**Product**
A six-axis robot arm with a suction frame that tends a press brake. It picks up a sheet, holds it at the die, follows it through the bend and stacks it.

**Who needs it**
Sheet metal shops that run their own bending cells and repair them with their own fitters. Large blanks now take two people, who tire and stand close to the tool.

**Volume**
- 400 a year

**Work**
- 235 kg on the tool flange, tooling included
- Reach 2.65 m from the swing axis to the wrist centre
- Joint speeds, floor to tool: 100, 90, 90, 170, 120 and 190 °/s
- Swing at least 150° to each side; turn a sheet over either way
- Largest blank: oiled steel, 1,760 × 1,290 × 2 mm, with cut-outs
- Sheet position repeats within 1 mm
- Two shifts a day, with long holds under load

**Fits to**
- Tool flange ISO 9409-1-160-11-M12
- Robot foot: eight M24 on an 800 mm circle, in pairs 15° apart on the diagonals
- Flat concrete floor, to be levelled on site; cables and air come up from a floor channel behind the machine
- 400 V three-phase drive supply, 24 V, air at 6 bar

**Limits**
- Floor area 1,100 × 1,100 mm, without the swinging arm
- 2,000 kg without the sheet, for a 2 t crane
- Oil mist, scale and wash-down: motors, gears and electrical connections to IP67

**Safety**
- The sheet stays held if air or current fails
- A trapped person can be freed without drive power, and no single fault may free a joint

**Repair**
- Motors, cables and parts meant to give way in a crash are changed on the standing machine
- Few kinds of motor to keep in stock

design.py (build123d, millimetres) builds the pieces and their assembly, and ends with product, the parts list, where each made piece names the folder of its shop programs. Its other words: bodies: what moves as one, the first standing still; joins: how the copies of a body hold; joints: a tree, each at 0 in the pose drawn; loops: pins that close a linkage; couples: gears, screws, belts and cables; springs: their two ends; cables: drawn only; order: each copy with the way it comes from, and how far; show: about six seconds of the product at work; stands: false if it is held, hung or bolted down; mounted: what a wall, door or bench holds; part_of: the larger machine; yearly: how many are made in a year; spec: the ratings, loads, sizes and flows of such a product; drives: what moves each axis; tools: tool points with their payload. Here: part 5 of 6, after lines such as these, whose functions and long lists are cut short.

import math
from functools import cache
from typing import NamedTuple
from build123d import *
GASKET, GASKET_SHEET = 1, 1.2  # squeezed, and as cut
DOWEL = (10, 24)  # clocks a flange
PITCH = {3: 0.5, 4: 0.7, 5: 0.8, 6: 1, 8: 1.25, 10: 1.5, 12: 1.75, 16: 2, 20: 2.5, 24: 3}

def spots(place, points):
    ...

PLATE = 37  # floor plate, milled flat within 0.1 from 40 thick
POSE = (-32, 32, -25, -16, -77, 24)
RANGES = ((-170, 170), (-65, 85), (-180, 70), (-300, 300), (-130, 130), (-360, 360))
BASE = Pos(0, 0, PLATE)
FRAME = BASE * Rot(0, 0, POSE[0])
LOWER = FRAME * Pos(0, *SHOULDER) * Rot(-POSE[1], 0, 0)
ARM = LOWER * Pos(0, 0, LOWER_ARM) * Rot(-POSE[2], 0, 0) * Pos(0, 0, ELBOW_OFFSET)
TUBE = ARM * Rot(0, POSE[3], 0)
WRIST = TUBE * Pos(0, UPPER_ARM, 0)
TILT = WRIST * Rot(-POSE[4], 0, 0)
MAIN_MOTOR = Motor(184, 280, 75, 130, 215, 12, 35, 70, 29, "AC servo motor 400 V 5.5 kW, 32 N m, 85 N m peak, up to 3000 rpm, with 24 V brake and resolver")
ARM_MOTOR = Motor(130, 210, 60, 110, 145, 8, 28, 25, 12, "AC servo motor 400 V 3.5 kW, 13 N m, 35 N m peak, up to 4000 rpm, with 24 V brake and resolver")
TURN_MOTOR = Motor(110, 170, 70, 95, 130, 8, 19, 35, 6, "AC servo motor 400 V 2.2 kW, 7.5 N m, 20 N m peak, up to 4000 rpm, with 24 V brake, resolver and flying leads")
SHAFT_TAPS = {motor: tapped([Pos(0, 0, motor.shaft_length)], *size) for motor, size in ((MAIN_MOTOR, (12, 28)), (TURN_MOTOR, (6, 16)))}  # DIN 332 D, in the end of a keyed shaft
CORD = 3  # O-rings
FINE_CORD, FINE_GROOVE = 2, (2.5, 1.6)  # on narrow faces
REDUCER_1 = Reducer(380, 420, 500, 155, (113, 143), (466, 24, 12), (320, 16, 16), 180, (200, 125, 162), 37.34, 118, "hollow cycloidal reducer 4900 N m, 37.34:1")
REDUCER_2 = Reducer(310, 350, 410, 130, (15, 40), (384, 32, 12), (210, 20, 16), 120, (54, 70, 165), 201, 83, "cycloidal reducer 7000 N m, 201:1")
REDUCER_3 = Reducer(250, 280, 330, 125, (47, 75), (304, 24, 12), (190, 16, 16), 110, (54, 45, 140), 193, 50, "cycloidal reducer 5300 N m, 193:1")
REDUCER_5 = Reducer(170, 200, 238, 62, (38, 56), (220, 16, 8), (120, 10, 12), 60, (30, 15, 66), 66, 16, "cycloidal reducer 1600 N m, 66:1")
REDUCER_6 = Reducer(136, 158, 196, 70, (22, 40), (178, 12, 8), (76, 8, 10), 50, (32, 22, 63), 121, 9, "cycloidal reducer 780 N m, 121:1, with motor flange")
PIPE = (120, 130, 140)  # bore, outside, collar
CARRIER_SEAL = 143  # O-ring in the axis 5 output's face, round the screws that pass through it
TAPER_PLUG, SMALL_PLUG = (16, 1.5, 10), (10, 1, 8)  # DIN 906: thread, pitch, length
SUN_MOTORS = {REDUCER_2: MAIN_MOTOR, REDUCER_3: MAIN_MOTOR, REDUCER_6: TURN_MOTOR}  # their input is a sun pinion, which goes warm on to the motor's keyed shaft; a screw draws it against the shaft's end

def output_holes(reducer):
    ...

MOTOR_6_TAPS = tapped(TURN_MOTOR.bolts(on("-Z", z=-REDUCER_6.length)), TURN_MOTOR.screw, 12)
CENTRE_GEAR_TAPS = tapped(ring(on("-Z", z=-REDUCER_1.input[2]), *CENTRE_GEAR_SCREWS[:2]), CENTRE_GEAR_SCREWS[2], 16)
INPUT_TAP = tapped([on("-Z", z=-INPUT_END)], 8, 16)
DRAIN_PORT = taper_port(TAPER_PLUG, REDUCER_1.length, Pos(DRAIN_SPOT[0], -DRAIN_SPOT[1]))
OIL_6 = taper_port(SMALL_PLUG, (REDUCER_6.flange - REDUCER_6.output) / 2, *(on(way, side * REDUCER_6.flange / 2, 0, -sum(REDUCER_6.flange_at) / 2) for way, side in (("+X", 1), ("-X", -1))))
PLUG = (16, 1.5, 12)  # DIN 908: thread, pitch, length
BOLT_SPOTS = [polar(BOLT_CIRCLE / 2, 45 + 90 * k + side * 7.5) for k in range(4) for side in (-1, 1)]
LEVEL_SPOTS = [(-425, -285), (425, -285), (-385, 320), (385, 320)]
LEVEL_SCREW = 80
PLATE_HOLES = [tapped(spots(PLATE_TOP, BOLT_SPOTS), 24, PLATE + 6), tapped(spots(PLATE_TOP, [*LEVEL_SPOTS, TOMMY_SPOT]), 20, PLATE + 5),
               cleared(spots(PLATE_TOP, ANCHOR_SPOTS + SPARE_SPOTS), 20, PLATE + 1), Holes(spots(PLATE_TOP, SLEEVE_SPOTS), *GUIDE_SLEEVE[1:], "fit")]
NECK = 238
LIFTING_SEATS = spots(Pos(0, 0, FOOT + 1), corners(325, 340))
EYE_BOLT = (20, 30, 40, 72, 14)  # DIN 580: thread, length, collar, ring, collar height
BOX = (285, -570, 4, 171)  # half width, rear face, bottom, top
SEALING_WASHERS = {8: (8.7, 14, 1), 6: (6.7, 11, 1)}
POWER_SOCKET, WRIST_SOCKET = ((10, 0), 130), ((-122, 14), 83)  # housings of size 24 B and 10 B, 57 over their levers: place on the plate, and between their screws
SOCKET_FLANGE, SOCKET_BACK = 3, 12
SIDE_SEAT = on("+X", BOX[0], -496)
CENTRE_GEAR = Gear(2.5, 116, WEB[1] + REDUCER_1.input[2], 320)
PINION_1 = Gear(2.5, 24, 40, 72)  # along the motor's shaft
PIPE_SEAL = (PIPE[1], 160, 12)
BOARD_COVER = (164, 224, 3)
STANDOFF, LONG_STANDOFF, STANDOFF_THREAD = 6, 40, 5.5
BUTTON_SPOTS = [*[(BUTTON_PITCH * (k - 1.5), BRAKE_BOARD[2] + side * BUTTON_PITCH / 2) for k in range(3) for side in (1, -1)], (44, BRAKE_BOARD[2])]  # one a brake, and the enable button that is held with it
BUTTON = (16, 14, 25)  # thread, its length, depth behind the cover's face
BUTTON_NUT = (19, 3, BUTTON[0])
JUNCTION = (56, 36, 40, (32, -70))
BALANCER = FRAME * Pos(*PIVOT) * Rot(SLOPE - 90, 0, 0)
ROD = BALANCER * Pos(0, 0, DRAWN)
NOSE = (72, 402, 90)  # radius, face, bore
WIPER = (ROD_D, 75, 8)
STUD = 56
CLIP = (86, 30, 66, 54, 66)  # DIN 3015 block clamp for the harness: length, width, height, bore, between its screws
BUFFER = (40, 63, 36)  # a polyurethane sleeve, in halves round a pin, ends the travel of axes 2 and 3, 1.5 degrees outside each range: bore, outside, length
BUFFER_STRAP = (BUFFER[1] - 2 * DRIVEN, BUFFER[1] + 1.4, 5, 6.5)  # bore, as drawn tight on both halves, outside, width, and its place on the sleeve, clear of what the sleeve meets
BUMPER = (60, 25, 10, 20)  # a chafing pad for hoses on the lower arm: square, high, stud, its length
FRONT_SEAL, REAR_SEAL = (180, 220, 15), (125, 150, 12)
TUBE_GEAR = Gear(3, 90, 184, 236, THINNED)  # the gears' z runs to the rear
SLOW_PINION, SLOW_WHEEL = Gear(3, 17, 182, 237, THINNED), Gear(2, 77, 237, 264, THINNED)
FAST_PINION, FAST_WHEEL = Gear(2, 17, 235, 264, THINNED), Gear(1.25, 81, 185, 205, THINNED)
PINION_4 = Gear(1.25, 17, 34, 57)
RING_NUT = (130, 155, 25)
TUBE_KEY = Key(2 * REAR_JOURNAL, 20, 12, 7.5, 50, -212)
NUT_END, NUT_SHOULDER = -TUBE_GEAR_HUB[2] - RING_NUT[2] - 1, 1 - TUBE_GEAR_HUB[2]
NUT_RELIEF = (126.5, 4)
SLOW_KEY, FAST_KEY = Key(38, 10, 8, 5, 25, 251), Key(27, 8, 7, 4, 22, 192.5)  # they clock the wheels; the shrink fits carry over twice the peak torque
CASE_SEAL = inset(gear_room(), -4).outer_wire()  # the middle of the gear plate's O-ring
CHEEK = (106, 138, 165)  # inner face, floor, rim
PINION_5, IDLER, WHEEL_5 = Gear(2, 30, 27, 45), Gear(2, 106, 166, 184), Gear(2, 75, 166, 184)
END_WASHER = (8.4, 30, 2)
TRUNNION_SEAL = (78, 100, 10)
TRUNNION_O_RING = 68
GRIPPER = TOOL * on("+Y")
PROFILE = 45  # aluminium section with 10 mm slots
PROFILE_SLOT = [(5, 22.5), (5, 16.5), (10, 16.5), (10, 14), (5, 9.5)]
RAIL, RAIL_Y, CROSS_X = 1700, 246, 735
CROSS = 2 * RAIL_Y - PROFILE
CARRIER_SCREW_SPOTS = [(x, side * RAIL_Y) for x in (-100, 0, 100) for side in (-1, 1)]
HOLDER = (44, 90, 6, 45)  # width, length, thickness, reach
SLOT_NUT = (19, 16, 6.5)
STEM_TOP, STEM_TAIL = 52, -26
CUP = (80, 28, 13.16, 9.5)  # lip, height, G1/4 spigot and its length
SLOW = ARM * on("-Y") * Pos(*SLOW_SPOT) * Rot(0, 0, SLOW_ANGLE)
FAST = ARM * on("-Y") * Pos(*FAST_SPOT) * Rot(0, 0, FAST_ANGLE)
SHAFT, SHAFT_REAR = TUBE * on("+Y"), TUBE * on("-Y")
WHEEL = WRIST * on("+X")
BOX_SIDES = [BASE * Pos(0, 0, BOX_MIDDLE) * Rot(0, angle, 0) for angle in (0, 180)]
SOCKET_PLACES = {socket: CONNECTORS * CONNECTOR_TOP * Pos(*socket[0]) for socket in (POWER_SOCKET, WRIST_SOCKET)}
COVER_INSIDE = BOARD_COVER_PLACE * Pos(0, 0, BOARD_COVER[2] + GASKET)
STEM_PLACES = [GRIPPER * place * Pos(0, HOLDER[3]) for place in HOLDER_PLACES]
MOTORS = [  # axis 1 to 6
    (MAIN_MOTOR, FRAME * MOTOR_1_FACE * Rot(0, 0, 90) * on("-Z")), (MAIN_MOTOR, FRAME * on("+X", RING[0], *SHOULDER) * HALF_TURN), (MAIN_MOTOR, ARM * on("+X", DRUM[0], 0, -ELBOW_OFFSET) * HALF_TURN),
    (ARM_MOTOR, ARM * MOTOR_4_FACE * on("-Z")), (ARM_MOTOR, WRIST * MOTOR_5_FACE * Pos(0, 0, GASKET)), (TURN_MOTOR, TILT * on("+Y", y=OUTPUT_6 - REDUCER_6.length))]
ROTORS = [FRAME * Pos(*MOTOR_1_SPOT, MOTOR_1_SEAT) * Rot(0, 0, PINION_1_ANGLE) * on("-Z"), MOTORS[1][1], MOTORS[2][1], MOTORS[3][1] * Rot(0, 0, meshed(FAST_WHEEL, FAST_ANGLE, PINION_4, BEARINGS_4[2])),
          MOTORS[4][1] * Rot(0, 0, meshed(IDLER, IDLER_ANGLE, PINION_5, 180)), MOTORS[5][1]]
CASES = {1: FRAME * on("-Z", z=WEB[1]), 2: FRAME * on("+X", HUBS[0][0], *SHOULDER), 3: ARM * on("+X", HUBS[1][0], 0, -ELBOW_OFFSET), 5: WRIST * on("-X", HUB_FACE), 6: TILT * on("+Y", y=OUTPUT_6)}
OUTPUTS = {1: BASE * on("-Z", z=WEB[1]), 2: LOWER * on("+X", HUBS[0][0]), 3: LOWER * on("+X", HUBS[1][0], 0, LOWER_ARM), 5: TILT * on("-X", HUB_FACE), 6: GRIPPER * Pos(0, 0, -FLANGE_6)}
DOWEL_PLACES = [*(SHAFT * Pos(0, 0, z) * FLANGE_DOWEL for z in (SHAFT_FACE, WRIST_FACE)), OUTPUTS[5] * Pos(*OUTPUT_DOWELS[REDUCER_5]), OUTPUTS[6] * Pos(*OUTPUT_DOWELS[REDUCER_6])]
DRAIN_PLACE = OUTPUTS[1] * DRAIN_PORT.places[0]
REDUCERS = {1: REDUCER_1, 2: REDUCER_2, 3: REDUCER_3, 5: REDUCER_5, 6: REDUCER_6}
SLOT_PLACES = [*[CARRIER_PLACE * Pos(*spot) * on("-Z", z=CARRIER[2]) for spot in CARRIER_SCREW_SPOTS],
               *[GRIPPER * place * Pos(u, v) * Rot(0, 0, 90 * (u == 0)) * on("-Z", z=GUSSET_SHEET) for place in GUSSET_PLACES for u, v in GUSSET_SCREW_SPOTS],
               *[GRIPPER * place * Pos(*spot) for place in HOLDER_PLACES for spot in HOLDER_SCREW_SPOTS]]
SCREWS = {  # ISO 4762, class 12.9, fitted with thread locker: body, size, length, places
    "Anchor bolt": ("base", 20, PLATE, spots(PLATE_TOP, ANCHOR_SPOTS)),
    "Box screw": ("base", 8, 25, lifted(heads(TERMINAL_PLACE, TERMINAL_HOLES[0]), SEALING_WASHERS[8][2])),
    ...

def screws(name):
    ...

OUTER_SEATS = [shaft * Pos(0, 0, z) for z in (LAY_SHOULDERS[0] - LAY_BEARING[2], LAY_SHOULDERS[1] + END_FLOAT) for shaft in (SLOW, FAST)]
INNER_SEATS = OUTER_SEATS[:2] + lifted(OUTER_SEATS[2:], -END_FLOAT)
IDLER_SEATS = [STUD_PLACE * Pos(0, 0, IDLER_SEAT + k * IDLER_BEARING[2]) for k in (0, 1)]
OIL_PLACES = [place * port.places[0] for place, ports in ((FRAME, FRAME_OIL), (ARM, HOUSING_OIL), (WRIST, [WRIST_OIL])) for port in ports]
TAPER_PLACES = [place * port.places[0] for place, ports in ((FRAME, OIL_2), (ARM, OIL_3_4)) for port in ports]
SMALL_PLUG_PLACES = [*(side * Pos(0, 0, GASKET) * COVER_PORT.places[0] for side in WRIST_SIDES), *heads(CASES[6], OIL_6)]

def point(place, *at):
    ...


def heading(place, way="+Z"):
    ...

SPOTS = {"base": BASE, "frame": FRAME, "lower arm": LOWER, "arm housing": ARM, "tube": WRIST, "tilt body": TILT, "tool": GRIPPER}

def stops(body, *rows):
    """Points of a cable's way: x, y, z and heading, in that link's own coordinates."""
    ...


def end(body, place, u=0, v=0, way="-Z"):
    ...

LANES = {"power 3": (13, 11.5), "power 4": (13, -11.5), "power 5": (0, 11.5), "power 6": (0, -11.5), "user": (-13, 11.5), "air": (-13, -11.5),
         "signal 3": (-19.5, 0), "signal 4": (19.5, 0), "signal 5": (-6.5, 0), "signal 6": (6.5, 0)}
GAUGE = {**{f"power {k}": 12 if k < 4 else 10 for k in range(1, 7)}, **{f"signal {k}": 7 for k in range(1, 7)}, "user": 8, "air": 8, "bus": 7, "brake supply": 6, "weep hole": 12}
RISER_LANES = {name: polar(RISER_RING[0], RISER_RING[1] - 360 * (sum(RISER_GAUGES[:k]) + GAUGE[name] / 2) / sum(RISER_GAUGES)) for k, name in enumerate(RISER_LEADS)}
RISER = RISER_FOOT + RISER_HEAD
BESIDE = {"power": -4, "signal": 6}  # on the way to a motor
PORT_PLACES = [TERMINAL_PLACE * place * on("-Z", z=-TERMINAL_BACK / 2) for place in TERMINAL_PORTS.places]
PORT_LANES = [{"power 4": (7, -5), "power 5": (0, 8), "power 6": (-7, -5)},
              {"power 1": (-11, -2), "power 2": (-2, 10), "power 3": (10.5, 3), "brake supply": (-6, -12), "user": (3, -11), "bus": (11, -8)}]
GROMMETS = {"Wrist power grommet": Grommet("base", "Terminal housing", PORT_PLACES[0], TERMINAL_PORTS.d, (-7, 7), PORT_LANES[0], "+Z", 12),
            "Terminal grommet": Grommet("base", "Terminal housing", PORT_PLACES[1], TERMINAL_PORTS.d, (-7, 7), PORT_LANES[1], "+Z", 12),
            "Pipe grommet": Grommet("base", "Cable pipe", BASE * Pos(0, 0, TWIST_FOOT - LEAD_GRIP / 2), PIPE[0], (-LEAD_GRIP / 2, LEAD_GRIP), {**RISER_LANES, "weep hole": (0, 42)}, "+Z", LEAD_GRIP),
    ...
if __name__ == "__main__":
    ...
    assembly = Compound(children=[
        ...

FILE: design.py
        *screws("Motor 2 screw"),  # Motor 2 screw
        *screws("Axis 2 pinion screw"),  # Axis 2 pinion screw
        *screws("Axis 2 case screw"),  # Axis 2 case screw
        *screws("Axis 2 output screw"),  # Axis 2 output screw
        *screws("Board cover screw"),  # Board cover screw
        *screws("Board screw"),  # Board screw
        *screws("Cradle screw"),  # Cradle screw
        *screws("Left pivot screw"),  # Left pivot screw
        *screws("Right pivot screw"),  # Right pivot screw
        *screws("Guide screw"),  # Guide screw
        *screws("Balancer cover screw"),  # Balancer cover screw
        *screws("Balancer cap screw"),  # Balancer cap screw
        *screws("Eye pin screw"),  # Eye pin screw
        *screws("Buffer head screw"),  # Buffer head screw
        *screws("Clip screw"),  # Clip screw
        *screws("Axis 3 output screw"),  # Axis 3 output screw
        *screws("Axis 3 case screw"),  # Axis 3 case screw
        *screws("Stop segment screw"),  # Stop segment screw
        *screws("Gear plate screw"),  # Gear plate screw
        *screws("Guard screw"),  # Guard screw
        *screws("Bracket screw"),  # Bracket screw
        *screws("Motor 3 screw"),  # Motor 3 screw
        *screws("Axis 3 pinion screw"),  # Axis 3 pinion screw
        *screws("Motor 4 screw"),  # Motor 4 screw
        *screws("Rear cover screw"),  # Rear cover screw
        *screws("Tube screw"),  # Tube screw
        *screws("Wrist screw"),  # Wrist screw
        *screws("Hatch screw"),  # Hatch screw
        *screws("Motor 5 screw"),  # Motor 5 screw
        *screws("Motor plate screw"),  # Motor plate screw
        *screws("Stud screw"),  # Stud screw
        *screws("Idler screw"),  # Idler screw
        *screws("Wheel screw"),  # Wheel screw
        *screws("Axis 5 case screw"),  # Axis 5 case screw
        *screws("Axis 5 output screw"),  # Axis 5 output screw
        *screws("Junction screw"),  # Junction screw
        *screws("Trunnion screw"),  # Trunnion screw
        *screws("Retainer screw"),  # Retainer screw
        *screws("Right cover screw"),  # Right cover screw
        *screws("Left cover screw"),  # Left cover screw
        *screws("Motor 6 screw"),  # Motor 6 screw
        *screws("Axis 6 pinion screw"),  # Axis 6 pinion screw
        *screws("Axis 6 case screw"),  # Axis 6 case screw
        *screws("Tool flange screw"),  # Tool flange screw
        *screws("Adapter screw"),  # Adapter screw
        *screws("Carrier screw"),  # Carrier screw
        *screws("Ejector screw"),  # Ejector screw
        *screws("Reservoir screw"),  # Reservoir screw
        *screws("Hose clamp screw"),  # Hose clamp screw
        *screws("Rail screw"),  # Rail screw
        *screws("Gusset screw"),  # Gusset screw
        *screws("Holder screw"),  # Holder screw
    ])


# ---------------------------------------------------------------- the product
def copies(name, count, first=1):
    return [f"{name}-{k}" for k in range(first, first + count)]


def screw_copies(name):
    return copies(name, len(SCREWS[name][3]))


def threads(*patterns):
    return [{"male": False, "d": h.d, "pitch": h.pitch, "from": point(p, 0, 0, 0), "to": point(p, 0, 0, -h.depth)} for h in patterns for p in h.places]


def thread(male, d, pitch, z0, z1):
    return {"male": male, "d": d, "pitch": pitch, "from": [0, 0, z0], "to": [0, 0, z1]}


PAINT = "#c4c4c4 paint"
IRON, CAST_ALUMINIUM, ALUMINIUM = "ductile iron", "aluminium A356", "aluminium 6061-T6"
PLASTIC = "PVC"
GEAR_STEEL, ALLOY_STEEL, STEEL, SHAFTING, SHEET = "case-hardening steel 16MnCr5", "alloy steel 42CrMo4", "steel C45", "hardened shaft steel", "mild steel S235"
MADE = {
    (IRON, PAINT): ["Base", "Frame", "Cradle", "Balancer barrel", "Lower arm", "Arm housing", "Arm tube"],
    (IRON, "dark grey paint"): ["Tilt body"],
    (IRON, "blackened steel"): ["Tube shaft"],
    (CAST_ALUMINIUM, PAINT): ["Rear cover", "Wrist fork", "Wrist cover", "Terminal housing"],
    (ALUMINIUM, PAINT): ["Balancer cap"],
    (ALUMINIUM, "aluminium"): ["Motor plate", "Adapter", "Carrier plate", "Gusset", "Cup holder"],
    ("aluminium 6063-T6", "aluminium"): ["Rail", "Cross member"],
    (SHEET, PAINT): ["Floor plate", "Box side", "Box lid", "Box panel", "Lid lug", "Connector plate", "Blank plate", "Side plate", "Board cover", "Balancer cover", "Hatch", "Stop segment", "Elbow bracket", "Wrist bulkhead",
                     "Keeper", "Riser bracket", "Gear plate"],
    (SHEET, "zinc steel"): ["Retainer"],
    (STEEL, "blackened steel"): ["Guide sleeve", "Cable pipe", "Piston", "Idler stud", "Trunnion"],
    (STEEL, PAINT): ["Rod guide", "Rod eye"],
    (SHAFTING, "chrome"): ["Piston rod"],
    (ALLOY_STEEL, "steel"): ["Stop pin", "Buffer pin", "Buffer head", "Pivot pin", "Eye pin", "Tool flange"],
    (GEAR_STEEL, "steel"): ["Centre gear", "Axis 1 pinion", "Tube gear", "Slow shaft", "Slow wheel", "Fast shaft", "Fast wheel", "Axis 4 pinion", "Axis 5 pinion", "Idler", "Axis 5 wheel"],
    ("spring steel", "blackened steel"): ["Outer spring", "Middle spring", "Inner spring"],
    (PLASTIC, "black plastic"): ["Guard flange", "Guard tube"],
    ("rubber NBR", "black rubber"): ["Terminal gasket", "Board gasket", "Motor plate gasket", "Wrist gasket", "Bulkhead gasket"],
    ("FR4", "green plastic"): ["Brake release board", "Measuring board"]}
pieces = {name: {"folder": name.lower().replace(" ", "_"), "material": material, "finish": finish} for (material, finish), names in MADE.items() for name in names}
pieces["Tube shaft"]["threads"] = [thread(True, RING_NUT[0], 2, NUT_END, NUT_SHOULDER - NUT_RELIEF[1])]
pieces["Floor plate"]["threads"] = threads(*PLATE_HOLES[:2])


def buy(name, unit, material="steel", finish="steel", **more):
    pieces[name] = {"bought": unit, "material": material, "finish": finish, **more}


for name, (body, m, length, _) in SCREWS.items():
    pieces[name] = {"bought": f"ISO4762 M{m}x{length}", "finish": "zinc steel" if body == "tool" else PAINT}
buy("Anchor bolt", "concrete anchor M20 with socket head", finish="blackened steel", hosted=True)
for name, unit in {"Levelling screw": f"ISO4762 M20x{LEVEL_SCREW}", "Lock nut": "ISO4035 M20", "Base washer": "ISO7089 M24", "Base bolt": "ISO4017 M24x70", "Piston bolt": "ISO4017 M24x60", "Eye stud": f"ROD M24x{STUD}",
                   "Cradle dowel": "ISO2338 12x24", "Tool dowel": "ISO2338 12x24", "Gear plate dowel": "ISO2338 8x20", "Motor plate dowel": "ISO2338 6x20",
                   "Flange dowel": "ISO2338 {}x{}".format(*DOWEL), "Rail washer": "ISO7089 M8"}.items():
    pieces[name] = {"bought": unit, "finish": "blackened steel"}
MOTOR_NAMES = {MAIN_MOTOR: "Main motor", ARM_MOTOR: "Arm motor", TURN_MOTOR: "Turn motor"}
MOTOR_PARTS = {"case": (0.2, "aluminium", PAINT), "cap": (0.05, "aluminium", PAINT), "stator": (0.38, "electrical steel and copper", "copper"), "rotor": (0.23, "steel", "steel"),
               "brake": (0.1, "steel", "blackened steel"), "resolver": (0.02, "steel", "brass"), "bearing": (0.01, "steel", "steel")}
for motor, name in MOTOR_NAMES.items():
    for part, (share, material, finish) in MOTOR_PARTS.items():
        buy(f"{name} {part}", motor.name, material, finish, grams=round(1000 * share * motor.kg))
    buy(f"{name} seal", f"O-ring {motor.seal} x {CORD}", "rubber NBR", "black rubber")
for axis, reducer in REDUCERS.items():
    for part, share in (("case", 0.37), ("output", 0.6)):
        buy(f"Reducer {axis} {part}", reducer.name, "steel", PAINT, grams=round(1000 * share * reducer.kg))
    buy(f"Reducer {axis} input", reducer.name)
    buy(f"Reducer {axis} seal", f"O-ring {reducer.body - 5} x {CORD}", "rubber NBR", "black rubber")
    if axis != 5:
        pieces[f"Reducer {axis} output"]["threads"] = threads(output_holes(reducer))
for name, holes in (("Reducer 1 input", CENTRE_GEAR_TAPS), ("Reducer 1 output", DRAIN_PORT), ("Reducer 5 input", INPUT_TAP), ("Reducer 6 case", MOTOR_6_TAPS), ("Reducer 6 case", OIL_6),
                    *((f"{MOTOR_NAMES[motor]} rotor", holes) for motor, holes in SHAFT_TAPS.items())):
    pieces[name]["threads"] = pieces[name].get("threads", []) + threads(holes)
for part in ("outer", "inner"):
    for name, unit in {"Eye bearing": "sealed spherical roller bearing BS2-2208-2RS, 40 x 80 x 28", "Front bearing": "taper roller bearing 32932, 160 x 220 x 38", "Rear bearing": "taper roller bearing 32928, 140 x 190 x 32",
                       "Bearing NJ205": "cylindrical roller bearing NJ205, 25 x 52 x 15", "Bearing 6204": "ball bearing 6204, 20 x 47 x 14", "Trunnion bearing": "cylindrical roller bearing NU1016 C3, 80 x 125 x 22"}.items():
        buy(f"{name} {part}", unit, "bearing steel 100Cr6")
for name, size in (("Pipe seal", PIPE_SEAL), ("Front seal", FRONT_SEAL), ("Rear seal", REAR_SEAL), ("Trunnion seal", TRUNNION_SEAL)):
    buy(name, "rotary shaft seal {} x {} x {}".format(*size), "rubber NBR", "black rubber")
for name, size in GROMMETS.items():
    buy(name, f"split cable sealing grommet {size.d}, {len(size.lanes)}-way", "rubber NBR", PAINT)
buy("Pipe O-ring", f"O-ring {PIPE[1] - 5} x {CORD}", "rubber NBR", "black rubber")
buy("Axis 5 output seal", f"O-ring {CARRIER_SEAL} x {CORD}", "rubber NBR", "black rubber")
buy("Trunnion O-ring", f"O-ring {TRUNNION_O_RING} x {FINE_CORD}", "rubber NBR", "black rubber")
buy("Gear case O-ring", f"O-ring {5 * round((CASE_SEAL.length / math.pi - FINE_CORD) / 5)} x {FINE_CORD}", "rubber NBR", "black rubber")
buy("Earth lug", "ring cable lug M6 for 6 mm2, on a toothed washer", "copper", "tin")
buy("Tommy screw", "tommy screw DIN 6304 M20", finish="blackened steel", threads=[thread(True, 20, PITCH[20], -PLATE, 60)])
buy("Lifting eye", "eye bolt DIN580 M20", finish="blackened steel", threads=[thread(True, 20, PITCH[20], -EYE_BOLT[1], 0)])
buy("Power socket", "heavy-duty modular connector, size 24 B bulkhead housing, IP67, 690 V, 10 x 70 A, 6 x 16 A and earth", "aluminium", "dark grey paint", grams=650)
buy("Wrist power socket", "heavy-duty modular connector, size 10 B bulkhead housing, IP67, 690 V, 9 x 40 A and earth", "aluminium", "dark grey paint", grams=350)
buy("Power socket gasket", "flange gasket for size 24 B", "rubber NBR", "black rubber")
buy("Wrist socket gasket", "flange gasket for size 10 B", "rubber NBR", "black rubber")
for name, m in (("Sealing washer", 8), ("Earth sealing washer", 6)):
    buy(name, "bonded sealing washer {} x {} x {}".format(*SEALING_WASHERS[m]), finish="zinc steel")
buy("Signal socket", "circular connector M20, 19 poles, keyed, IP67, with O-ring", "brass", "nickel", grams=60, threads=[thread(True, 20, 1.5, -12, 0)])
buy("Air coupling", f"push-in bulkhead coupling M20 for {GAUGE['air']} mm hose", "brass", "nickel", grams=60, threads=[thread(True, 20, 1.5, -12, 0)])
buy("Drain coupling", "self-sealing bulkhead coupling M20 for 12 mm oil hose", "brass", "nickel", grams=60, threads=[thread(True, 20, 1.5, -12, 0)])
buy("Drain fitting", "push-in fitting M16 x 1.5 for 12 mm oil hose, with sealing ring", "brass", "nickel", threads=[thread(True, *TAPER_PLUG[:2], -TAPER_PLUG[2], 0)])
for name, height in (("Standoff", STANDOFF), ("Long standoff", LONG_STANDOFF)):
    buy(name, f"hexagon standoff M3 x {height}, male and female", "brass", "brass", threads=[thread(True, 3, PITCH[3], -GASKET - BOARD_COVER[2], 0), thread(False, 3, PITCH[3], height, height - STANDOFF_THREAD)])
buy("Release button", "panel push button 16 mm, IP67, with O-ring and guard collar, momentary changeover contact 24 V 6 A, 5 N", "stainless steel 304", grams=14, threads=[thread(True, BUTTON[0], 1, -BUTTON[1], 0)])
buy("Button nut", "panel nut M16 x 1", "brass", "nickel", threads=[thread(False, BUTTON[0], 1, 0, BUTTON_NUT[1])])
buy("Battery", "lithium primary battery pack 7.2 V with protection and plug", "ABS", "black plastic", grams=60)
buy("Harness junction", "keyed multi-pole connector block, 60 poles, 50 V 4 A", "PA6-GF30 V0", "grey plastic", grams=120)
buy("Motor 6 junction", "keyed connector block, 4 x 25 A 630 V and 10 x 4 A", "PA6-GF30 V0", "grey plastic", grams=90)
buy("Pivot bush", "flanged self-lubricating bronze bush 50 x 58 x 35", "phosphor bronze", "bronze")
buy("Rod bush", "wrapped plain bush 60 x 65 x 40", "phosphor bronze", "bronze")
buy("Rod wiper", "rod wiper seal {} x {} x {}".format(*WIPER), "rubber NBR", "black rubber")
buy("Bumper", "polyurethane buffer 60 x 60 x 25, M10 stud", "TPU", "black rubber", threads=[thread(True, BUMPER[2], PITCH[BUMPER[2]], -BUMPER[3], 0)])
buy("Buffer", "half of a polyurethane buffer sleeve {} x {} x {}, 90 Shore A".format(*BUFFER), "TPU", "black rubber")
buy("Buffer strap", f"stainless steel strap {BUFFER_STRAP[2]} wide with flat buckle, for {BUFFER[1]} across", "stainless steel 304")
buy("Harness clip", f"block clamp DIN 3015-1 for {CLIP[3]} mm, with cover plate", "PP", "black plastic", grams=130)
buy("Clip insert", f"slit rubber cable star {CLIP[3]} x {CLIP[1]}, {len(LANES)}-way", "rubber NBR", "black rubber")
buy("Riser insert", f"slit rubber cable star {CLIP[3]} x {CLIP[1]}, {len(RISER_LANES)}-way in one ring", "rubber NBR", "black rubber")
buy("Hose clamp", "twin block clamp DIN 3015-3 for 8 mm, with cover plate", "PP", "black plastic", grams=35)
for name, key in (("Tube key", TUBE_KEY), ("Slow wheel key", SLOW_KEY), ("Wheel key", FAST_KEY)):
    buy(name, f"parallel key DIN6885 A {key.width} x {key.height} x {key.length}")
buy("Bearing shim", "ground shim ring 140 x 152, picked from 1.8 to 2.2 in steps of 0.02")
buy("Ring nut", "bearing lock nut KMFE 26 L with locking screw, M130 x 2", threads=[thread(False, RING_NUT[0], 2, 0, RING_NUT[2])])
buy("End washer", "mudguard washer {} x {} x {}".format(*END_WASHER))
buy("Clamp washer", "large washer ISO 7093 M5")
for name, (m, pitch, length) in (("Taper plug", TAPER_PLUG), ("Small taper plug", SMALL_PLUG)):
    buy(name, f"taper plug DIN 906 M{m} x {pitch}", finish=PAINT, threads=[thread(True, m, pitch, -length, 0)])
buy("Oil plug", "screw plug DIN 908 M16 x 1.5 with sealing ring", finish="zinc steel", threads=[thread(True, PLUG[0], PLUG[1], -PLUG[2], 0)])

buy("Slot nut", "T-slot nut for profile, slot 10, M8", finish="zinc steel", threads=[thread(False, 8, PITCH[8], -2, PROFILE_SLOT[1][1] - PROFILE / 2 - SLOT_NUT[2])])
buy("Cup stem", "sprung cup stem M16 x 1.5, G1/4, with hose socket and a check valve that shuts off an uncovered cup", finish="zinc steel", threads=[thread(True, 16, 1.5, -12, HOLDER[2]), thread(False, CUP[2], 1.337, STEM_TOP, STEM_TOP - CUP[3] - 1.5)])
pieces["Stem nut"] = {"bought": "ISO4035 M16x1.5", "finish": "zinc steel"}
buy("Suction cup", "suction cup for oiled sheet, 80 across, nitrile, bonded G1/4 spigot", "rubber NBR", "black rubber", grams=53, threads=[thread(True, CUP[2], 1.337, -CUP[3], 0)])
buy("Ejector", "vacuum ejector 6 bar with normally open 24 V valve, non-return valve, blow-off valve, filter, vacuum switch and 13 ports", "aluminium", "dark grey paint", grams=600)
buy("Vacuum reservoir", "vacuum reservoir 0.55 l with foot and push-in port", "aluminium", "aluminium")
buy("Blank", "steel sheet blank 1760 x 1290 x 2", "steel DC01", "#24242e paint", prop=True)


def motor_copy(axis, part):
    motor = MOTORS[axis - 1][0]
    return f"{MOTOR_NAMES[motor]} {part}-{sum(size == motor for size, _ in MOTORS[:axis])}"


def stator_side(axis):
    name, number = motor_copy(axis, "bearing").rsplit("-", 1)
    return [motor_copy(axis, part) for part in ("case", "cap", "stator", "brake", "resolver")] + copies(name, 2, 2 * int(number) - 1)


def motor_side(axis):
    return [*stator_side(axis), motor_copy(axis, "seal")]


def case_side(axis):
    return [f"Reducer {axis} case-1", f"Reducer {axis} seal-1"]


def rings(name, k=1):
    return [f"{name} outer-{k}", f"{name} inner-{k}"]


CUPS = len(STEM_PLACES)
SUN_AXES = [axis for axis, reducer in REDUCERS.items() if reducer in SUN_MOTORS]
COILS = ["Outer spring-1", "Middle spring-1", "Inner spring-1"]
POSTS = copies("Long standoff", 4) + copies("Standoff", 4)
BUTTONS, BUTTON_NUTS = (copies(name, len(BUTTON_SPOTS)) for name in ("Release button", "Button nut"))
bodies = {
    "base": ["Floor plate-1", "Base-1", "Reducer 1 output-1"],
    "frame": ["Frame-1", "Pipe seal-1", "Stop pin-1", "Keeper-1", "Board cover-1", "Board gasket-1", *POSTS, *BUTTONS, *BUTTON_NUTS, "Brake release board-1", "Measuring board-1", "Battery-1", "Harness junction-1", "Cradle-1",
              "Riser bracket-1", "Harness clip-3", "Riser insert-1", *copies("Cradle dowel", 2), *copies("Pivot pin", 2), *copies("Oil plug", 2), *copies("Taper plug", 2), *motor_side(1), *motor_side(2), *case_side(1), *case_side(2)],
    "centre gear": ["Centre gear-1", "Reducer 1 input-1"],
    "rotor 1": [motor_copy(1, "rotor"), "Axis 1 pinion-1"],
    "rotor 2": [motor_copy(2, "rotor"), "Reducer 2 input-1"],
    "balancer": ["Balancer barrel-1", *copies("Pivot bush", 2), "Balancer cover-1", "Balancer cap-1", "Rod guide-1", *copies("Rod bush", 2), "Rod wiper-1", *COILS],
    "balancer rod": ["Piston rod-1", "Piston-1", "Piston bolt-1", "Eye stud-1", "Rod eye-1", "Eye bearing outer-1"],
    "lower arm": ["Lower arm-1", "Bumper-1", *copies("Buffer pin", 2), *copies("Buffer", 4), *copies("Buffer strap", 2), *copies("Buffer head", 2), *copies("Harness clip", 2), *copies("Clip insert", 2), "Eye pin-1", "Eye bearing inner-1", "Reducer 2 output-1", "Reducer 3 output-1"],
    "arm housing": ["Arm housing-1", "Gear case O-ring-1", "Gear plate-1", *copies("Gear plate dowel", 2), "Guard flange-1", "Guard tube-1", "Rear cover-1", "Front bearing outer-1", "Rear bearing outer-1", "Front seal-1", "Rear seal-1",
                    "Stop segment-1", "Elbow bracket-1", *copies("Bearing NJ205 outer", 4), *copies("Oil plug", 2, 3), *copies("Taper plug", 2, 3),
                    *motor_side(3), *motor_side(4), *case_side(3)],
    "rotor 3": [motor_copy(3, "rotor"), "Reducer 3 input-1"],
    "slow shaft": ["Slow shaft-1", "Slow wheel-1", "Slow wheel key-1", *copies("Bearing NJ205 inner", 4)[::2]],
    "fast shaft": ["Fast shaft-1", "Fast wheel-1", "Wheel key-1", *copies("Bearing NJ205 inner", 4)[1::2]],
    "rotor 4": [motor_copy(4, "rotor"), "Axis 4 pinion-1"],
    "tube": ["Tube shaft-1", "Front bearing inner-1", "Rear bearing inner-1", "Tube key-1", "Tube gear-1", "Ring nut-1", "Arm tube-1", "Hatch-1", "Wrist fork-1", *copies("Wrist gasket", 2), *copies("Wrist cover", 2),
             "Bearing shim-1", *copies("Flange dowel", 2), "Wrist bulkhead-1", "Bulkhead gasket-1", "Motor 6 junction-1", *copies("Small taper plug", 2),
             "Motor plate-1", "Motor plate gasket-1", *copies("Motor plate dowel", 2), "Idler stud-1", "End washer-1", *copies("Bearing 6204 inner", 2), "Trunnion bearing outer-1", "Retainer-1", "Trunnion seal-1", "Oil plug-5", *motor_side(5), *case_side(5)],
    "axis 5 wheel": ["Axis 5 wheel-1", "Reducer 5 input-1", "End washer-2"],
    "idler": ["Idler-1", *copies("Bearing 6204 outer", 2)],
    "rotor 5": [motor_copy(5, "rotor"), "Axis 5 pinion-1"],
    "tilt body": ["Tilt body-1", "Trunnion-1", "Trunnion bearing inner-1", "Trunnion O-ring-1", "Reducer 5 output-1", "Axis 5 output seal-1", "Flange dowel-3", *copies("Small taper plug", 2, 3), *motor_side(6), *case_side(6)],
    "rotor 6": [motor_copy(6, "rotor"), "Reducer 6 input-1"],
    "tool": ["Tool flange-1", "Reducer 6 output-1", "Tool dowel-1", "Adapter-1", "Carrier plate-1", "Ejector-1", *copies("Rail", 2), *copies("Cross member", 2), *copies("Gusset", 4), *copies("Cup holder", CUPS),
             "Flange dowel-4", "Vacuum reservoir-1", "Hose clamp-1", *copies("Rail washer", len(CARRIER_SCREW_SPOTS)),
             *copies("Slot nut", len(SLOT_PLACES)), *copies("Cup stem", CUPS), *copies("Stem nut", CUPS), *copies("Suction cup", CUPS), "Blank-1"]}
for name, (body, *_) in SCREWS.items():
    bodies[body] += screw_copies(name)
for name, size in GROMMETS.items():
    bodies[size.body].append(f"{name}-1")

# Wheels go on warm and shank pinions go in chilled, so that no force passes a motor's bearings. The dowels are m6 in H7 holes, drawn at their nominal size
PRESSED = [("Pipe seal-1", "Frame-1"), ("Rod wiper-1", "Rod guide-1"), ("Tube gear-1", "Tube shaft-1"), ("Axis 1 pinion-1", motor_copy(1, "rotor")), ("Axis 4 pinion-1", motor_copy(4, "rotor")), ("Axis 5 pinion-1", motor_copy(5, "rotor")), ("Eye bearing outer-1", "Rod eye-1"),
           ("Front bearing outer-1", "Arm housing-1"), ("Rear bearing outer-1", "Arm housing-1"), ("Front seal-1", "Arm housing-1"), ("Rear seal-1", "Gear plate-1"), ("Front bearing inner-1", "Tube shaft-1"),
           ("Slow wheel-1", "Slow shaft-1"), ("Fast wheel-1", "Fast shaft-1"), ("Trunnion bearing outer-1", "Wrist fork-1"), ("Tool dowel-1", "Tool flange-1"), ("Eye bearing inner-1", "Eye pin-1"),
           ("Rear bearing inner-1", "Tube shaft-1"), ("Trunnion bearing inner-1", "Trunnion-1"), ("Trunnion seal-1", "Wrist fork-1"), *[(f"Reducer {axis} input-1", motor_copy(axis, "rotor")) for axis in SUN_AXES],
           ("Cable pipe-1", "Base-1"), ("Axis 5 wheel-1", "Reducer 5 input-1"), *zip(copies("Flange dowel", 4), ("Tube shaft-1", "Wrist fork-1", "Reducer 5 output-1", "Reducer 6 output-1")),
           *zip(copies("Bearing NJ205 outer", 4), 2 * ("Arm housing-1",) + 2 * ("Gear plate-1",)), *zip(copies("Bearing NJ205 inner", 4), 2 * ("Slow shaft-1", "Fast shaft-1")),
           *[(f"{name}-{k}", host) for k in (1, 2) for name, host in (("Cradle dowel", "Frame-1"), ("Pivot bush", "Balancer barrel-1"), ("Rod bush", "Rod guide-1"), ("Gear plate dowel", "Arm housing-1"),
                                                                   ("Motor plate dowel", "Wrist fork-1"), ("Buffer pin", "Lower arm-1"), ("Bearing 6204 outer", "Idler-1"))],
           *[(f"{name}-1", f"{size.host}-1") for name, size in GROMMETS.items()]]
WELDED = [*((side, "Box panel-1") for side in copies("Box side", 2)), *zip(copies("Lid lug", 4), ("Box panel-1", "Box panel-1", *copies("Box side", 2)))]  # TIG seams
joins = [*([*pair, "press"] for pair in PRESSED), *([*pair, "weld"] for pair in WELDED), *([f"Clip insert-{k}", f"Harness clip-{k}", "clamp"] for k in (1, 2)),
         ["Riser insert-1", "Harness clip-3", "clamp"], ["Guard tube-1", "Guard flange-1", "glue"],
         *([f"Buffer-{k}", f"Buffer pin-{(k + 1) // 2}", "clamp"] for k in range(1, 5)), *([f"Buffer strap-{(k + 1) // 2}", f"Buffer-{k}", "press"] for k in range(1, 5))]


def hinge(name, fixed, moves, place, way="+Z", **more):
    return {"name": name, "type": "hinge", "on": fixed, "moves": moves, "at": point(place, 0, 0, 0), "axis": heading(place, way), **more}


LINKS = ["base", "frame", "lower arm", "arm housing", "tube", "tilt body", "tool"]
AXES = [(FRAME * Pos(0, 0, NECK), "+Z"), (OUTPUTS[2], "-Z"), (OUTPUTS[3], "-Z"), (TUBE, "+Y"), (WRIST, "-X"), (GRIPPER, "+Z")]
joints = [*[hinge(f"axis {k + 1}", LINKS[k], LINKS[k + 1], *AXES[k], range=[end - POSE[k] for end in RANGES[k]]) for k in range(6)],
          *[hinge(f"rotor {k + 1}", host, f"rotor {k + 1}", ROTORS[k]) for k, host in enumerate(("frame", "frame", "arm housing", "arm housing", "tube", "tilt body"))],
          hinge("centre gear", "frame", "centre gear", CASES[1]), hinge("slow shaft", "arm housing", "slow shaft", OUTER_SEATS[0]), hinge("fast shaft", "arm housing", "fast shaft", OUTER_SEATS[1]),
          hinge("axis 5 wheel", "tube", "axis 5 wheel", WHEEL * Pos(0, 0, CHEEK[1])), hinge("idler", "tube", "idler", IDLER_SEATS[0]), hinge("balancer", "frame", "balancer", BALANCER, "+X"),
          {"name": "balancer rod", "type": "slide", "on": "balancer", "moves": "balancer rod", "at": point(BALANCER, 0, 0, NOSE[1]), "axis": heading(BALANCER)}]


def through_reducer(axis, follows, ratio):
    return {"follows": follows, "drive": f"axis {axis}", "ratio": ratio, "between": [f"Reducer {axis} input-1", f"Reducer {axis} output-1"], "unit": True}


def gear_pair(follows, drive, follower, driver, small, big):
    return {"follows": follows, "drive": drive, "ratio": -big.teeth / small.teeth, "between": [follower, driver]}


couples = [through_reducer(1, "centre gear", REDUCER_1.ratio), through_reducer(2, "rotor 2", -REDUCER_2.ratio), through_reducer(3, "rotor 3", REDUCER_3.ratio),
           through_reducer(5, "axis 5 wheel", -REDUCER_5.ratio), through_reducer(6, "rotor 6", REDUCER_6.ratio),
           gear_pair("rotor 1", "centre gear", "Axis 1 pinion-1", "Centre gear-1", PINION_1, CENTRE_GEAR),
           {**gear_pair("slow shaft", "axis 4", "Slow shaft-1", "Tube gear-1", SLOW_PINION, TUBE_GEAR), "ratio": TUBE_GEAR.teeth / SLOW_PINION.teeth},
           gear_pair("fast shaft", "slow shaft", "Fast shaft-1", "Slow wheel-1", FAST_PINION, SLOW_WHEEL), gear_pair("rotor 4", "fast shaft", "Axis 4 pinion-1", "Fast wheel-1", PINION_4, FAST_WHEEL),
           gear_pair("idler", "axis 5 wheel", "Idler-1", "Axis 5 wheel-1", IDLER, WHEEL_5), gear_pair("rotor 5", "idler", "Axis 5 pinion-1", "Idler-1", PINION_5, IDLER)]

# Ratios 180, 201, 193, 114, 165 and 121. Ratings: motor torque x ratio x 0.85 (spur train 0.93), and never above the reducer's own.
RATINGS = [(4900, 12000, 100), (5450, 14500, 90), (5250, 13000, 90), (1380, 3700, 170), (1600, 4000, 120), (770, 1950, 190)]
drives = [{"joint": f"axis {k}", "by": [motor_copy(k, "stator"), motor_copy(k, "rotor")], "rated": rated, "peak": peak, "speed": speed, "brake": True} for k, (rated, peak, speed) in enumerate(RATINGS, 1)]


def put(names, place=None, way="+Z", travel=300):
    names = [names] if isinstance(names, str) else names
    return {"put": names, "from": heading(place, way), "travel": travel} if place is not None else {"put": names}


def drive_in(name, travel=150):
    return put(screw_copies(name), SCREWS[name][3][0], travel=SCREWS[name][2] + travel)


def lift_in(names, places, centre, height, aside):
    """Each comes in from the side, toward the axis of centre, and drops into its place."""
    steps = []
    for name, place in zip(names, places):
        x, y, _ = (centre.inverse() * place).position
        steps.append({"put": [name], "path": [[height * v for v in heading(place)], [aside * v for v in heading(centre, tuple(Vector(x, y).normalized()))]]})
    return steps


def between_flanges(name):
    return lift_in(screw_copies(name), SCREWS[name][3], SHAFT, SCREWS[name][2] + 2, 400)


def group(name, *steps):
    return {"group": name, "steps": list(steps)}


def motor_group(axis, *steps):
    if axis in SUN_AXES:
        steps = put(f"Reducer {axis} input-1", ROTORS[axis - 1], travel=100), drive_in(f"Axis {axis} pinion screw", 40)
    return group(f"motor {axis}", put([*stator_side(axis), motor_copy(axis, "rotor")]), put(motor_copy(axis, "seal"), MOTORS[axis - 1][1], travel=100), *steps)


def reducer_group(axis, *steps):
    return group(f"reducer {axis}", put([f"Reducer {axis} {part}-1" for part in ("case", "output", "input")[:3 - (axis in SUN_AXES)]]), put(f"Reducer {axis} seal-1", CASES[axis], "+Z" if axis == 5 else "-Z", 150), *steps)


def grommets_in(host):
    return [put(f"{name}-1", size.place, size.way_in, 80) for name, size in GROMMETS.items() if size.host == host]


def plugs(name, *numbers):
    places = {"Oil plug": OIL_PLACES, "Taper plug": TAPER_PLACES, "Small taper plug": SMALL_PLUG_PLACES}[name]
    return [put(f"{name}-{k}", places[k - 1], travel=40) for k in numbers]


def dowel_in(k, way="+Z"):
    return put(f"Flange dowel-{k}", DOWEL_PLACES[k - 1], way, 30)


def into_box(back, *names):
    """Down through the open top, and then toward the base."""
    return {"put": list(names), "path": [[0, -back, 0], [0, 0, BOX[3]], [0, -300, 0]]}


def inner_ring_on(k):
    return put(f"Bearing NJ205 inner-{k}", INNER_SEATS[k - 1], "+Z" if k > 2 else "-Z", 40)


RAIL_NUTS = [f"Slot nut-{k + 1}" for k, place in enumerate(SLOT_PLACES) if abs(Vector(heading(place, "+X")).dot(Vector(heading(GRIPPER, "+X")))) > 0.5]
CROSS_NUTS = [name for name in copies("Slot nut", len(SLOT_PLACES)) if name not in RAIL_NUTS]
order = [
    reducer_group(1, put("Centre gear-1", FRAME, travel=60), drive_in("Centre gear screw")),
    group("frame", put("Frame-1"), put("Pipe seal-1", FRAME, "-Z", 120), put("@reducer 1", FRAME, "-Z", 200), drive_in("Axis 1 case screw"), *grommets_in("Frame")),
    group("base", put("Base-1"), put("Cable pipe-1", BASE, travel=200), put("Pipe O-ring-1", BASE), put("Pipe grommet-1", BASE), put("@frame", BASE), drive_in("Axis 1 output screw"), put("Drain fitting-1", DRAIN_PLACE, travel=150)),
    put("Floor plate-1"), put(copies("Lock nut", len(LEVEL_SPOTS)), BASE), put(copies("Levelling screw", len(LEVEL_SPOTS)), BASE), drive_in("Anchor bolt"), put(copies("Guide sleeve", 2), BASE),
    put("@base", BASE), *lift_in(copies("Base washer", 8), spots(BASE, BOLT_SPOTS), BASE, 90, 400), *lift_in(copies("Base bolt", 8), spots(BASE, BOLT_SPOTS), BASE, 110, 400),
    *lift_in(copies("Lifting eye", 4), [BASE * place for place in LIFTING_SEATS], BASE, 60, 400), put("Tommy screw-1", BASE),
    group("stop pin", put("Keeper-1"), put("Stop pin-1", FRAME, "-Y", 40), drive_in("Stop pin screw", 40)), put("@stop pin", FRAME, "+Y", 200), drive_in("Keeper screw"),
    group("riser clamp", put("Harness clip-3"), put("Riser insert-1", FRAME, travel=40), put("Riser bracket-1", FRAME, "+X", 40), drive_in("Riser clip screw", 40)),
    put("@riser clamp", FRAME, "+X"), drive_in("Riser bracket screw"),
    motor_group(1, put("Axis 1 pinion-1", ROTORS[0], travel=60)), put("@motor 1", FRAME, travel=400), drive_in("Motor 1 screw", 300), *plugs("Oil plug", 1, 2), *plugs("Taper plug", 1, 2),
    reducer_group(2), put("@reducer 2", FRAME, "+X"), drive_in("Axis 2 case screw"),
    *[group(f"buffer {k}", put(f"Buffer pin-{k}"), put(f"Buffer-{2 * k - 1}", LOWER, "+Y", 60), put(f"Buffer-{2 * k}", LOWER, "-Y", 60), put(f"Buffer strap-{k}", LOWER, "-X", 60),
            put(f"Buffer head-{k}", LOWER, "-X", 60), put(f"Buffer head screw-{k}", LOWER, "-X", 60)) for k in (1, 2)],
    group("lower arm", put("Lower arm-1"), put("@buffer 1", LOWER, "-X", 80), put("@buffer 2", LOWER, "-X", 80)),
    put("@lower arm", FRAME, "+X", 200), drive_in("Axis 2 output screw", 300), put("Bumper-1", LOWER, "+Y", 60),
    motor_group(2), put("@motor 2", FRAME, "-X"), drive_in("Motor 2 screw", 300),
    put(copies("Cradle dowel", 2), FRAME, travel=60), put("Cradle-1", FRAME, travel=400), drive_in("Cradle screw"),
    group("rod", put("Piston rod-1"), put("Piston-1", ROD, "-Z", 60), put("Piston bolt-1", ROD, "-Z", 100)),
    group("eye", put("Rod eye-1"), put(rings("Eye bearing"), ROD, "+X", 60), put("Eye stud-1", ROD, "-Z", 80)),
    group("guide", put("Rod guide-1"), put("Rod bush-1", ROD, "-Z", 60), put("Rod bush-2", ROD, travel=60), put("Rod wiper-1", ROD, travel=40)),
    group("balancer", put("Balancer barrel-1"), put("Pivot bush-1", ROD, "+X", 60), put("Pivot bush-2", ROD, "-X", 60), put("@guide", ROD), drive_in("Guide screw"), put(COILS, ROD, "-Z", 650),
          put("@rod", ROD, "-Z", 800), put("@eye", ROD, travel=100), put("Balancer cover-1", ROD, "-Z", 60), drive_in("Balancer cover screw"), put("Balancer cap-1", ROD, "-Z", 60), drive_in("Balancer cap screw")),
    put("@balancer", BALANCER, "-Y", 500), put("Pivot pin-1", FRAME, "+X", 150), drive_in("Right pivot screw"), put("Pivot pin-2", FRAME, "-X", 150), drive_in("Left pivot screw"),
    put("Eye pin-1", FRAME, "+X", 250), drive_in("Eye pin screw"),
    group("fast shaft", put("Fast shaft-1"), put("Wheel key-1", FAST, "+X", 40), put("Fast wheel-1", FAST, "-Z", 80), inner_ring_on(2)),
    group("slow shaft", put("Slow shaft-1"), put("Slow wheel key-1", SLOW, "+X", 40), put("Slow wheel-1", SLOW, travel=80), inner_ring_on(1), inner_ring_on(3)),
    group("guard", put("Guard tube-1"), *grommets_in("Guard tube"), put("Guard flange-1", ARM, "-Y", 80)),
    group("gear plate", put("Gear plate-1"), put("Rear seal-1", ARM, "+Y", 40), put(copies("Bearing NJ205 outer", 2, 3), ARM, "+Y", 40), put("Gear case O-ring-1", ARM, "+Y", 40)),
    reducer_group(3), motor_group(3), motor_group(4, put("Axis 4 pinion-1", ROTORS[3], travel=60)),
    group("upper arm", put("Arm housing-1"), *grommets_in("Arm housing"), put(rings("Front bearing"), ARM, "+Y", 100), put("Front seal-1", ARM, "+Y", 60), put("Tube shaft-1", ARM, "+Y", 550),
          put("Bearing shim-1", ARM, "-Y", 200), put(rings("Rear bearing"), ARM, "-Y", 200), put(copies("Bearing NJ205 outer", 2), ARM, "-Y", 150),
          {"put": ["Tube key-1"], "path": [[20 * v for v in heading(TUBE, "+X")], [150 * v for v in heading(TUBE, "-Y")]]}, put("Tube gear-1", ARM, "-Y", 150), put("Ring nut-1", ARM, "-Y", 100),
          put("@fast shaft", ARM, "-Y", 150), put("@slow shaft", ARM, "-Y", 150), inner_ring_on(4),
          put(copies("Gear plate dowel", 2), ARM, "-Y", 60), put("@gear plate", ARM, "-Y", 60), drive_in("Gear plate screw"), put("@guard", ARM, "-Y", 560), drive_in("Guard screw"),
          put("Rear cover-1", ARM, "-Y", 60), drive_in("Rear cover screw"), put("@motor 4", ARM, "+Y", 450), drive_in("Motor 4 screw", 350), *plugs("Oil plug", 3, 4), *plugs("Taper plug", 3, 4),
          put("@reducer 3", ARM, "+X", 200), drive_in("Axis 3 case screw"), put("Stop segment-1", ARM, "+X", 80), drive_in("Stop segment screw"),
          put("@motor 3", ARM, "-X", 500), drive_in("Motor 3 screw", 400), dowel_in(1), put("Arm tube-1", ARM, "+Y", 60), *between_flanges("Tube screw")),
    *[group(f"clip {k}", put(f"Harness clip-{k}"), put(f"Clip insert-{k}", LOWER, travel=40)) for k in (1, 2)],
    put("@upper arm", FRAME, "-X", 200), drive_in("Axis 3 output screw", 200), put("@clip 1", LOWER, "+X"), put("@clip 2", LOWER, "+X"), drive_in("Clip screw", 200),
    motor_group(6), reducer_group(6, put("@motor 6", TILT, "-Y", 100), drive_in("Motor 6 screw", 200), dowel_in(4), *plugs("Small taper plug", 3, 4)),
    group("tilt body", put("Tilt body-1"), put("@reducer 6", TILT, "+Y"), drive_in("Axis 6 case screw", 60), put("Tool flange-1", TILT, "+Y", 60), drive_in("Tool flange screw", 40), put("Tool dowel-1", TILT, "+Y", 40)),
    group("wrist bulkhead", put("Wrist bulkhead-1"), *grommets_in("Wrist bulkhead")), group("elbow bracket", put("Elbow bracket-1"), *grommets_in("Elbow bracket")),
    reducer_group(5, put("Axis 5 output seal-1", OUTPUTS[5], travel=30), dowel_in(3)), motor_group(5, put("Motor plate-1", ROTORS[4], travel=60), drive_in("Motor 5 screw", 220), put("Axis 5 pinion-1", ROTORS[4], travel=80)),
    group("idler", put("Idler-1"), put(rings("Bearing 6204", 2), WRIST, "-X", 60), put(rings("Bearing 6204", 1), WRIST, "-X", 60)),
    group("trunnion", put("Trunnion-1"), put("Trunnion bearing inner-1", WRIST, "+X", 60)),
    group("wrist", put("Wrist fork-1"), *grommets_in("Wrist fork"), put("@tilt body", TILT, "+Y", 400), put("@reducer 5", WRIST, "+X", 120), drive_in("Axis 5 case screw", 60), drive_in("Axis 5 output screw", 60),
          put("Trunnion O-ring-1", WRIST, "-X", 100), put("Trunnion seal-1", WRIST, "-X", 80), put("Trunnion bearing outer-1", WRIST, "-X", 80), put("Retainer-1", WRIST, "-X", 60), drive_in("Retainer screw", 60),
          put("@trunnion", WRIST, "-X", 100), drive_in("Trunnion screw", 60), put(copies("Motor plate dowel", 2), WRIST, "+X", 60), put("Motor plate gasket-1", WRIST, "+X", 60), put("@motor 5", WRIST, "+X"),
          drive_in("Motor plate screw", 60), put("Idler stud-1", WRIST, "+X", 80), drive_in("Stud screw", 60), put("@idler", WRIST, "+X", 80), put("Axis 5 wheel-1", WRIST, "+X", 60), put(copies("End washer", 2), WRIST, "+X", 40),
          drive_in("Idler screw", 40), drive_in("Wheel screw", 40), put("Wrist gasket-1", WRIST, "+X", 60), put("Wrist cover-1", WRIST, "+X", 60), drive_in("Right cover screw", 60),
          put("Motor 6 junction-1", WRIST, "-X", 80), drive_in("Junction screw", 60), put("Wrist gasket-2", WRIST, "-X", 60), put("Wrist cover-2", WRIST, "-X", 60), drive_in("Left cover screw", 60),
          *plugs("Oil plug", 5), *plugs("Small taper plug", 1, 2), put("Bulkhead gasket-1", WRIST, "-Y", 40), put("@wrist bulkhead", WRIST, "-Y", 40), dowel_in(2, "-Z")),
    put("@wrist", TUBE, "+Y", 60), *between_flanges("Wrist screw"), put("Hatch-1", TUBE, "+X", 40), drive_in("Hatch screw", 40), put("@elbow bracket", ARM, "-X", 60), drive_in("Bracket screw", 60),
    put("Adapter-1", GRIPPER, travel=60), drive_in("Adapter screw", 200),
    *[group(f"cross member {k}", put(f"Cross member-{k}"), put([CROSS_NUTS[j] for j in ((0, 3), (1, 2))[k - 1]], GRIPPER, "+Y", CROSS)) for k in (1, 2)],
    *[group(f"rail {k}", put(f"Rail-{k}"), put([name for name in RAIL_NUTS if side * (GRIPPER.inverse() * SLOT_PLACES[int(name.rpartition("-")[2]) - 1]).position.Y > 0], GRIPPER, "+X", RAIL)) for k, side in ((1, 1), (2, -1))],
    group("suction frame", put("Carrier plate-1"), put("@rail 1", GRIPPER, travel=60), put("@rail 2", GRIPPER, travel=60), put(copies("Rail washer", len(CARRIER_SCREW_SPOTS)), GRIPPER, "-Z", 40), drive_in("Rail screw", 40),
          put("@cross member 1", GRIPPER, travel=80), put("@cross member 2", GRIPPER, travel=80),
          put(copies("Gusset", 4), GRIPPER, "-Z", 40), drive_in("Gusset screw", 40), put(["Ejector-1", "Vacuum reservoir-1", "Hose clamp-1"], GRIPPER, "-Z", 60),
          drive_in("Ejector screw", 60), drive_in("Reservoir screw", 60), drive_in("Hose clamp screw", 60), put(copies("Cup holder", CUPS), GRIPPER, travel=40), drive_in("Holder screw", 40),
          put(copies("Cup stem", CUPS), GRIPPER, travel=60), put(copies("Stem nut", CUPS), GRIPPER, "-Z", 40), put(copies("Suction cup", CUPS), GRIPPER, travel=40)),
    put("@suction frame", GRIPPER, travel=100), drive_in("Carrier screw", 120),
    group("boards", put("Board cover-1"), put(BUTTONS, COVER_INSIDE, "-Z", 40), put(BUTTON_NUTS, COVER_INSIDE, travel=40), put("Board gasket-1", COVER_INSIDE, travel=40),
          put(POSTS, COVER_INSIDE, travel=40), put(["Brake release board-1", "Measuring board-1", "Battery-1", "Harness junction-1"], COVER_INSIDE, travel=60), drive_in("Board screw", 60)),
    put("@boards", FRAME, "-X", 120), drive_in("Board cover screw", 40),
    group("box", put("Box panel-1"), put("Box side-1", BASE, "+X", 100), put("Box side-2", BASE, "-X", 100), put(copies("Lid lug", 4), BASE, travel=40)),
    group("terminal housing", put("Terminal housing-1"), *grommets_in("Terminal housing")),
    group("connector plate", put("Connector plate-1"), put(["Power socket gasket-1", "Wrist socket gasket-1"], BASE, "-Y", 40),
          put(["Power socket-1", "Wrist power socket-1", *copies("Signal socket", 2), "Air coupling-1", "Drain coupling-1"], BASE, "-Y", 60), drive_in("Socket screw"), put("Terminal gasket-1", BASE, "+Y", 40)),
    put("@box", BASE, "-Y"), into_box(90, "@terminal housing"), put([*copies("Sealing washer", 4), "Earth sealing washer-1"], BASE, "-Y", 220), drive_in("Box screw", 220),
    put("Earth lug-1", BASE, "-Y", 220), drive_in("Earth screw", 220), into_box(60, "@connector plate"), into_box(100, *screw_copies("Connector plate screw")),
    put("Box lid-1", BASE, travel=40), drive_in("Lid screw", 40), put(copies("Blank plate", 2), BASE, "-Y", 40), drive_in("Blank plate screw", 40),
    *[step for k, place in enumerate(BOX_SIDES) for step in (put(f"Side plate-{k + 1}", place * SIDE_SEAT, travel=40), put(copies("Side plate screw", 4, 4 * k + 1), place * SIDE_SEAT, travel=40))],
    put("Blank-1", GRIPPER, travel=60)]


def lane(sections, spot):
    return [stop for body, place in sections for stop in end(body, place, *spot, "+Z")]


def cable(d, *ways, finish="black rubber"):
    return {"d": d, "finish": finish, "through": [[body, point(Pos(at), 0, 0, 0), [round(v, 4) for v in way]] for body, at, way in sum(ways, [])]}


BRANCHES = {1: ("frame", [(-180, 125, 560, "-Y"), (-180, 86, 560, "-Y"), (-196, 45, 566, (-0.9, -1, 0.3)), (-213, 3, 580, (0, -1, 0.2))]),
            2: ("frame", [(-190, 270, 540, "+Y"), (-190, 345, 540, "+Y"), (-185, 470, 660, (0, 0.3, 1)), (-280, 490, 780, "-X")]),
            3: ("arm housing", [(-90, 230, -195, (-0.7, -0.7, -0.1))]),
            4: ("arm housing", [(-190, 150, -50, (-0.3, -0.9, 0.3))]),
            5: ("tube", [(-60, -435, -6, (-0.5, 1, 0)), (-108, -372, 0, (-0.7, 0.7, 0)), (-129, -331, 0, "+Y")]),
            6: ("tube", [(-60, -435, 12, (-0.5, 1, 0.3)), (-108, -372, 26, (-0.7, 0.7, 0)), (-145, -280, 26, "+Y"), (-145, -188, 0, "+Y")])}
CONTACTS = {"power 1": (POWER_SOCKET, -4, -30), "power 2": (POWER_SOCKET, 4, -44), "power 3": (POWER_SOCKET, 14, -35), "brake supply": (POWER_SOCKET, 2, -16),
            "power 4": (WRIST_SOCKET, 10, 4), "power 5": (WRIST_SOCKET, 10, -24), "power 6": (WRIST_SOCKET, 10, -10)}
SOCKET_REAR, TERMINAL_BEND = Pos(0, 0, -SOCKET_BACK), 34

def branch(axis, kind, rows=None):
    """Power and signal lie side by side."""
    return stops(BRANCHES[axis][0], *[(x, y, z + BESIDE[kind], ahead) for x, y, z, ahead in rows or BRANCHES[axis][1]])


def motor_end(axis, kind, host):
    motor, place = MOTORS[axis - 1]
    return end(host, SPOTS[host] * Pos(0, 0, BESIDE[kind]) * SPOTS[host].inverse() * place * motor.socket)


def to_motor(axis, kind):
    """A motor's cable from where it leaves the bundle. Those of motor 6 end at its junction."""
    return branch(axis, kind) + (motor_end(axis, kind, BRANCHES[axis][0]) if axis < 6 else [])


def flying_lead(kind):
    way = branch(6, kind, [(-145, -152, 0, "+Y"), (-182, -52, 0, "+Y")]) + stops("tilt body", (-128, 0, BESIDE[kind], "+X"))
    return cable(GAUGE[f"{kind} 6"], way, motor_end(6, kind, "tilt body"))


def from_terminal(name, place):
    """From a socket's back through its grommet in the terminal housing, and up the base."""
    k = name in PORT_LANES[1]
    port, start = PORT_PLACES[k] * Pos(*PORT_LANES[k][name]), end("base", place * SOCKET_REAR)
    x, y, z = (port.inverse() * place * SOCKET_REAR).position
    if math.hypot(x, y) > TERMINAL_BEND:
        aside = port * Rot(0, 0, math.degrees(math.atan2(y, x)))
        start = end("base", aside * Pos(math.hypot(x, y), 0, z), way=(-1, 0, 0.3)) + end("base", aside * Pos(TERMINAL_BEND, 0, -TERMINAL_BEND), way=(-1, 0, 0.1))
    return start + end("base", port, way="+Z") + lane(RISER, RISER_LANES[name])


def from_base(name):
    socket, u, v = CONTACTS[name]
    return from_terminal(name, SOCKET_PLACES[socket] * Pos(u, v))


def from_junction(axis):
    return end("frame", COVER_INSIDE * Pos(*JUNCTION[3], JUNCTION[2]), 11 * ((axis - 1) // 2 - 1), 10 - 20 * (axis % 2 == 0), "+Z")
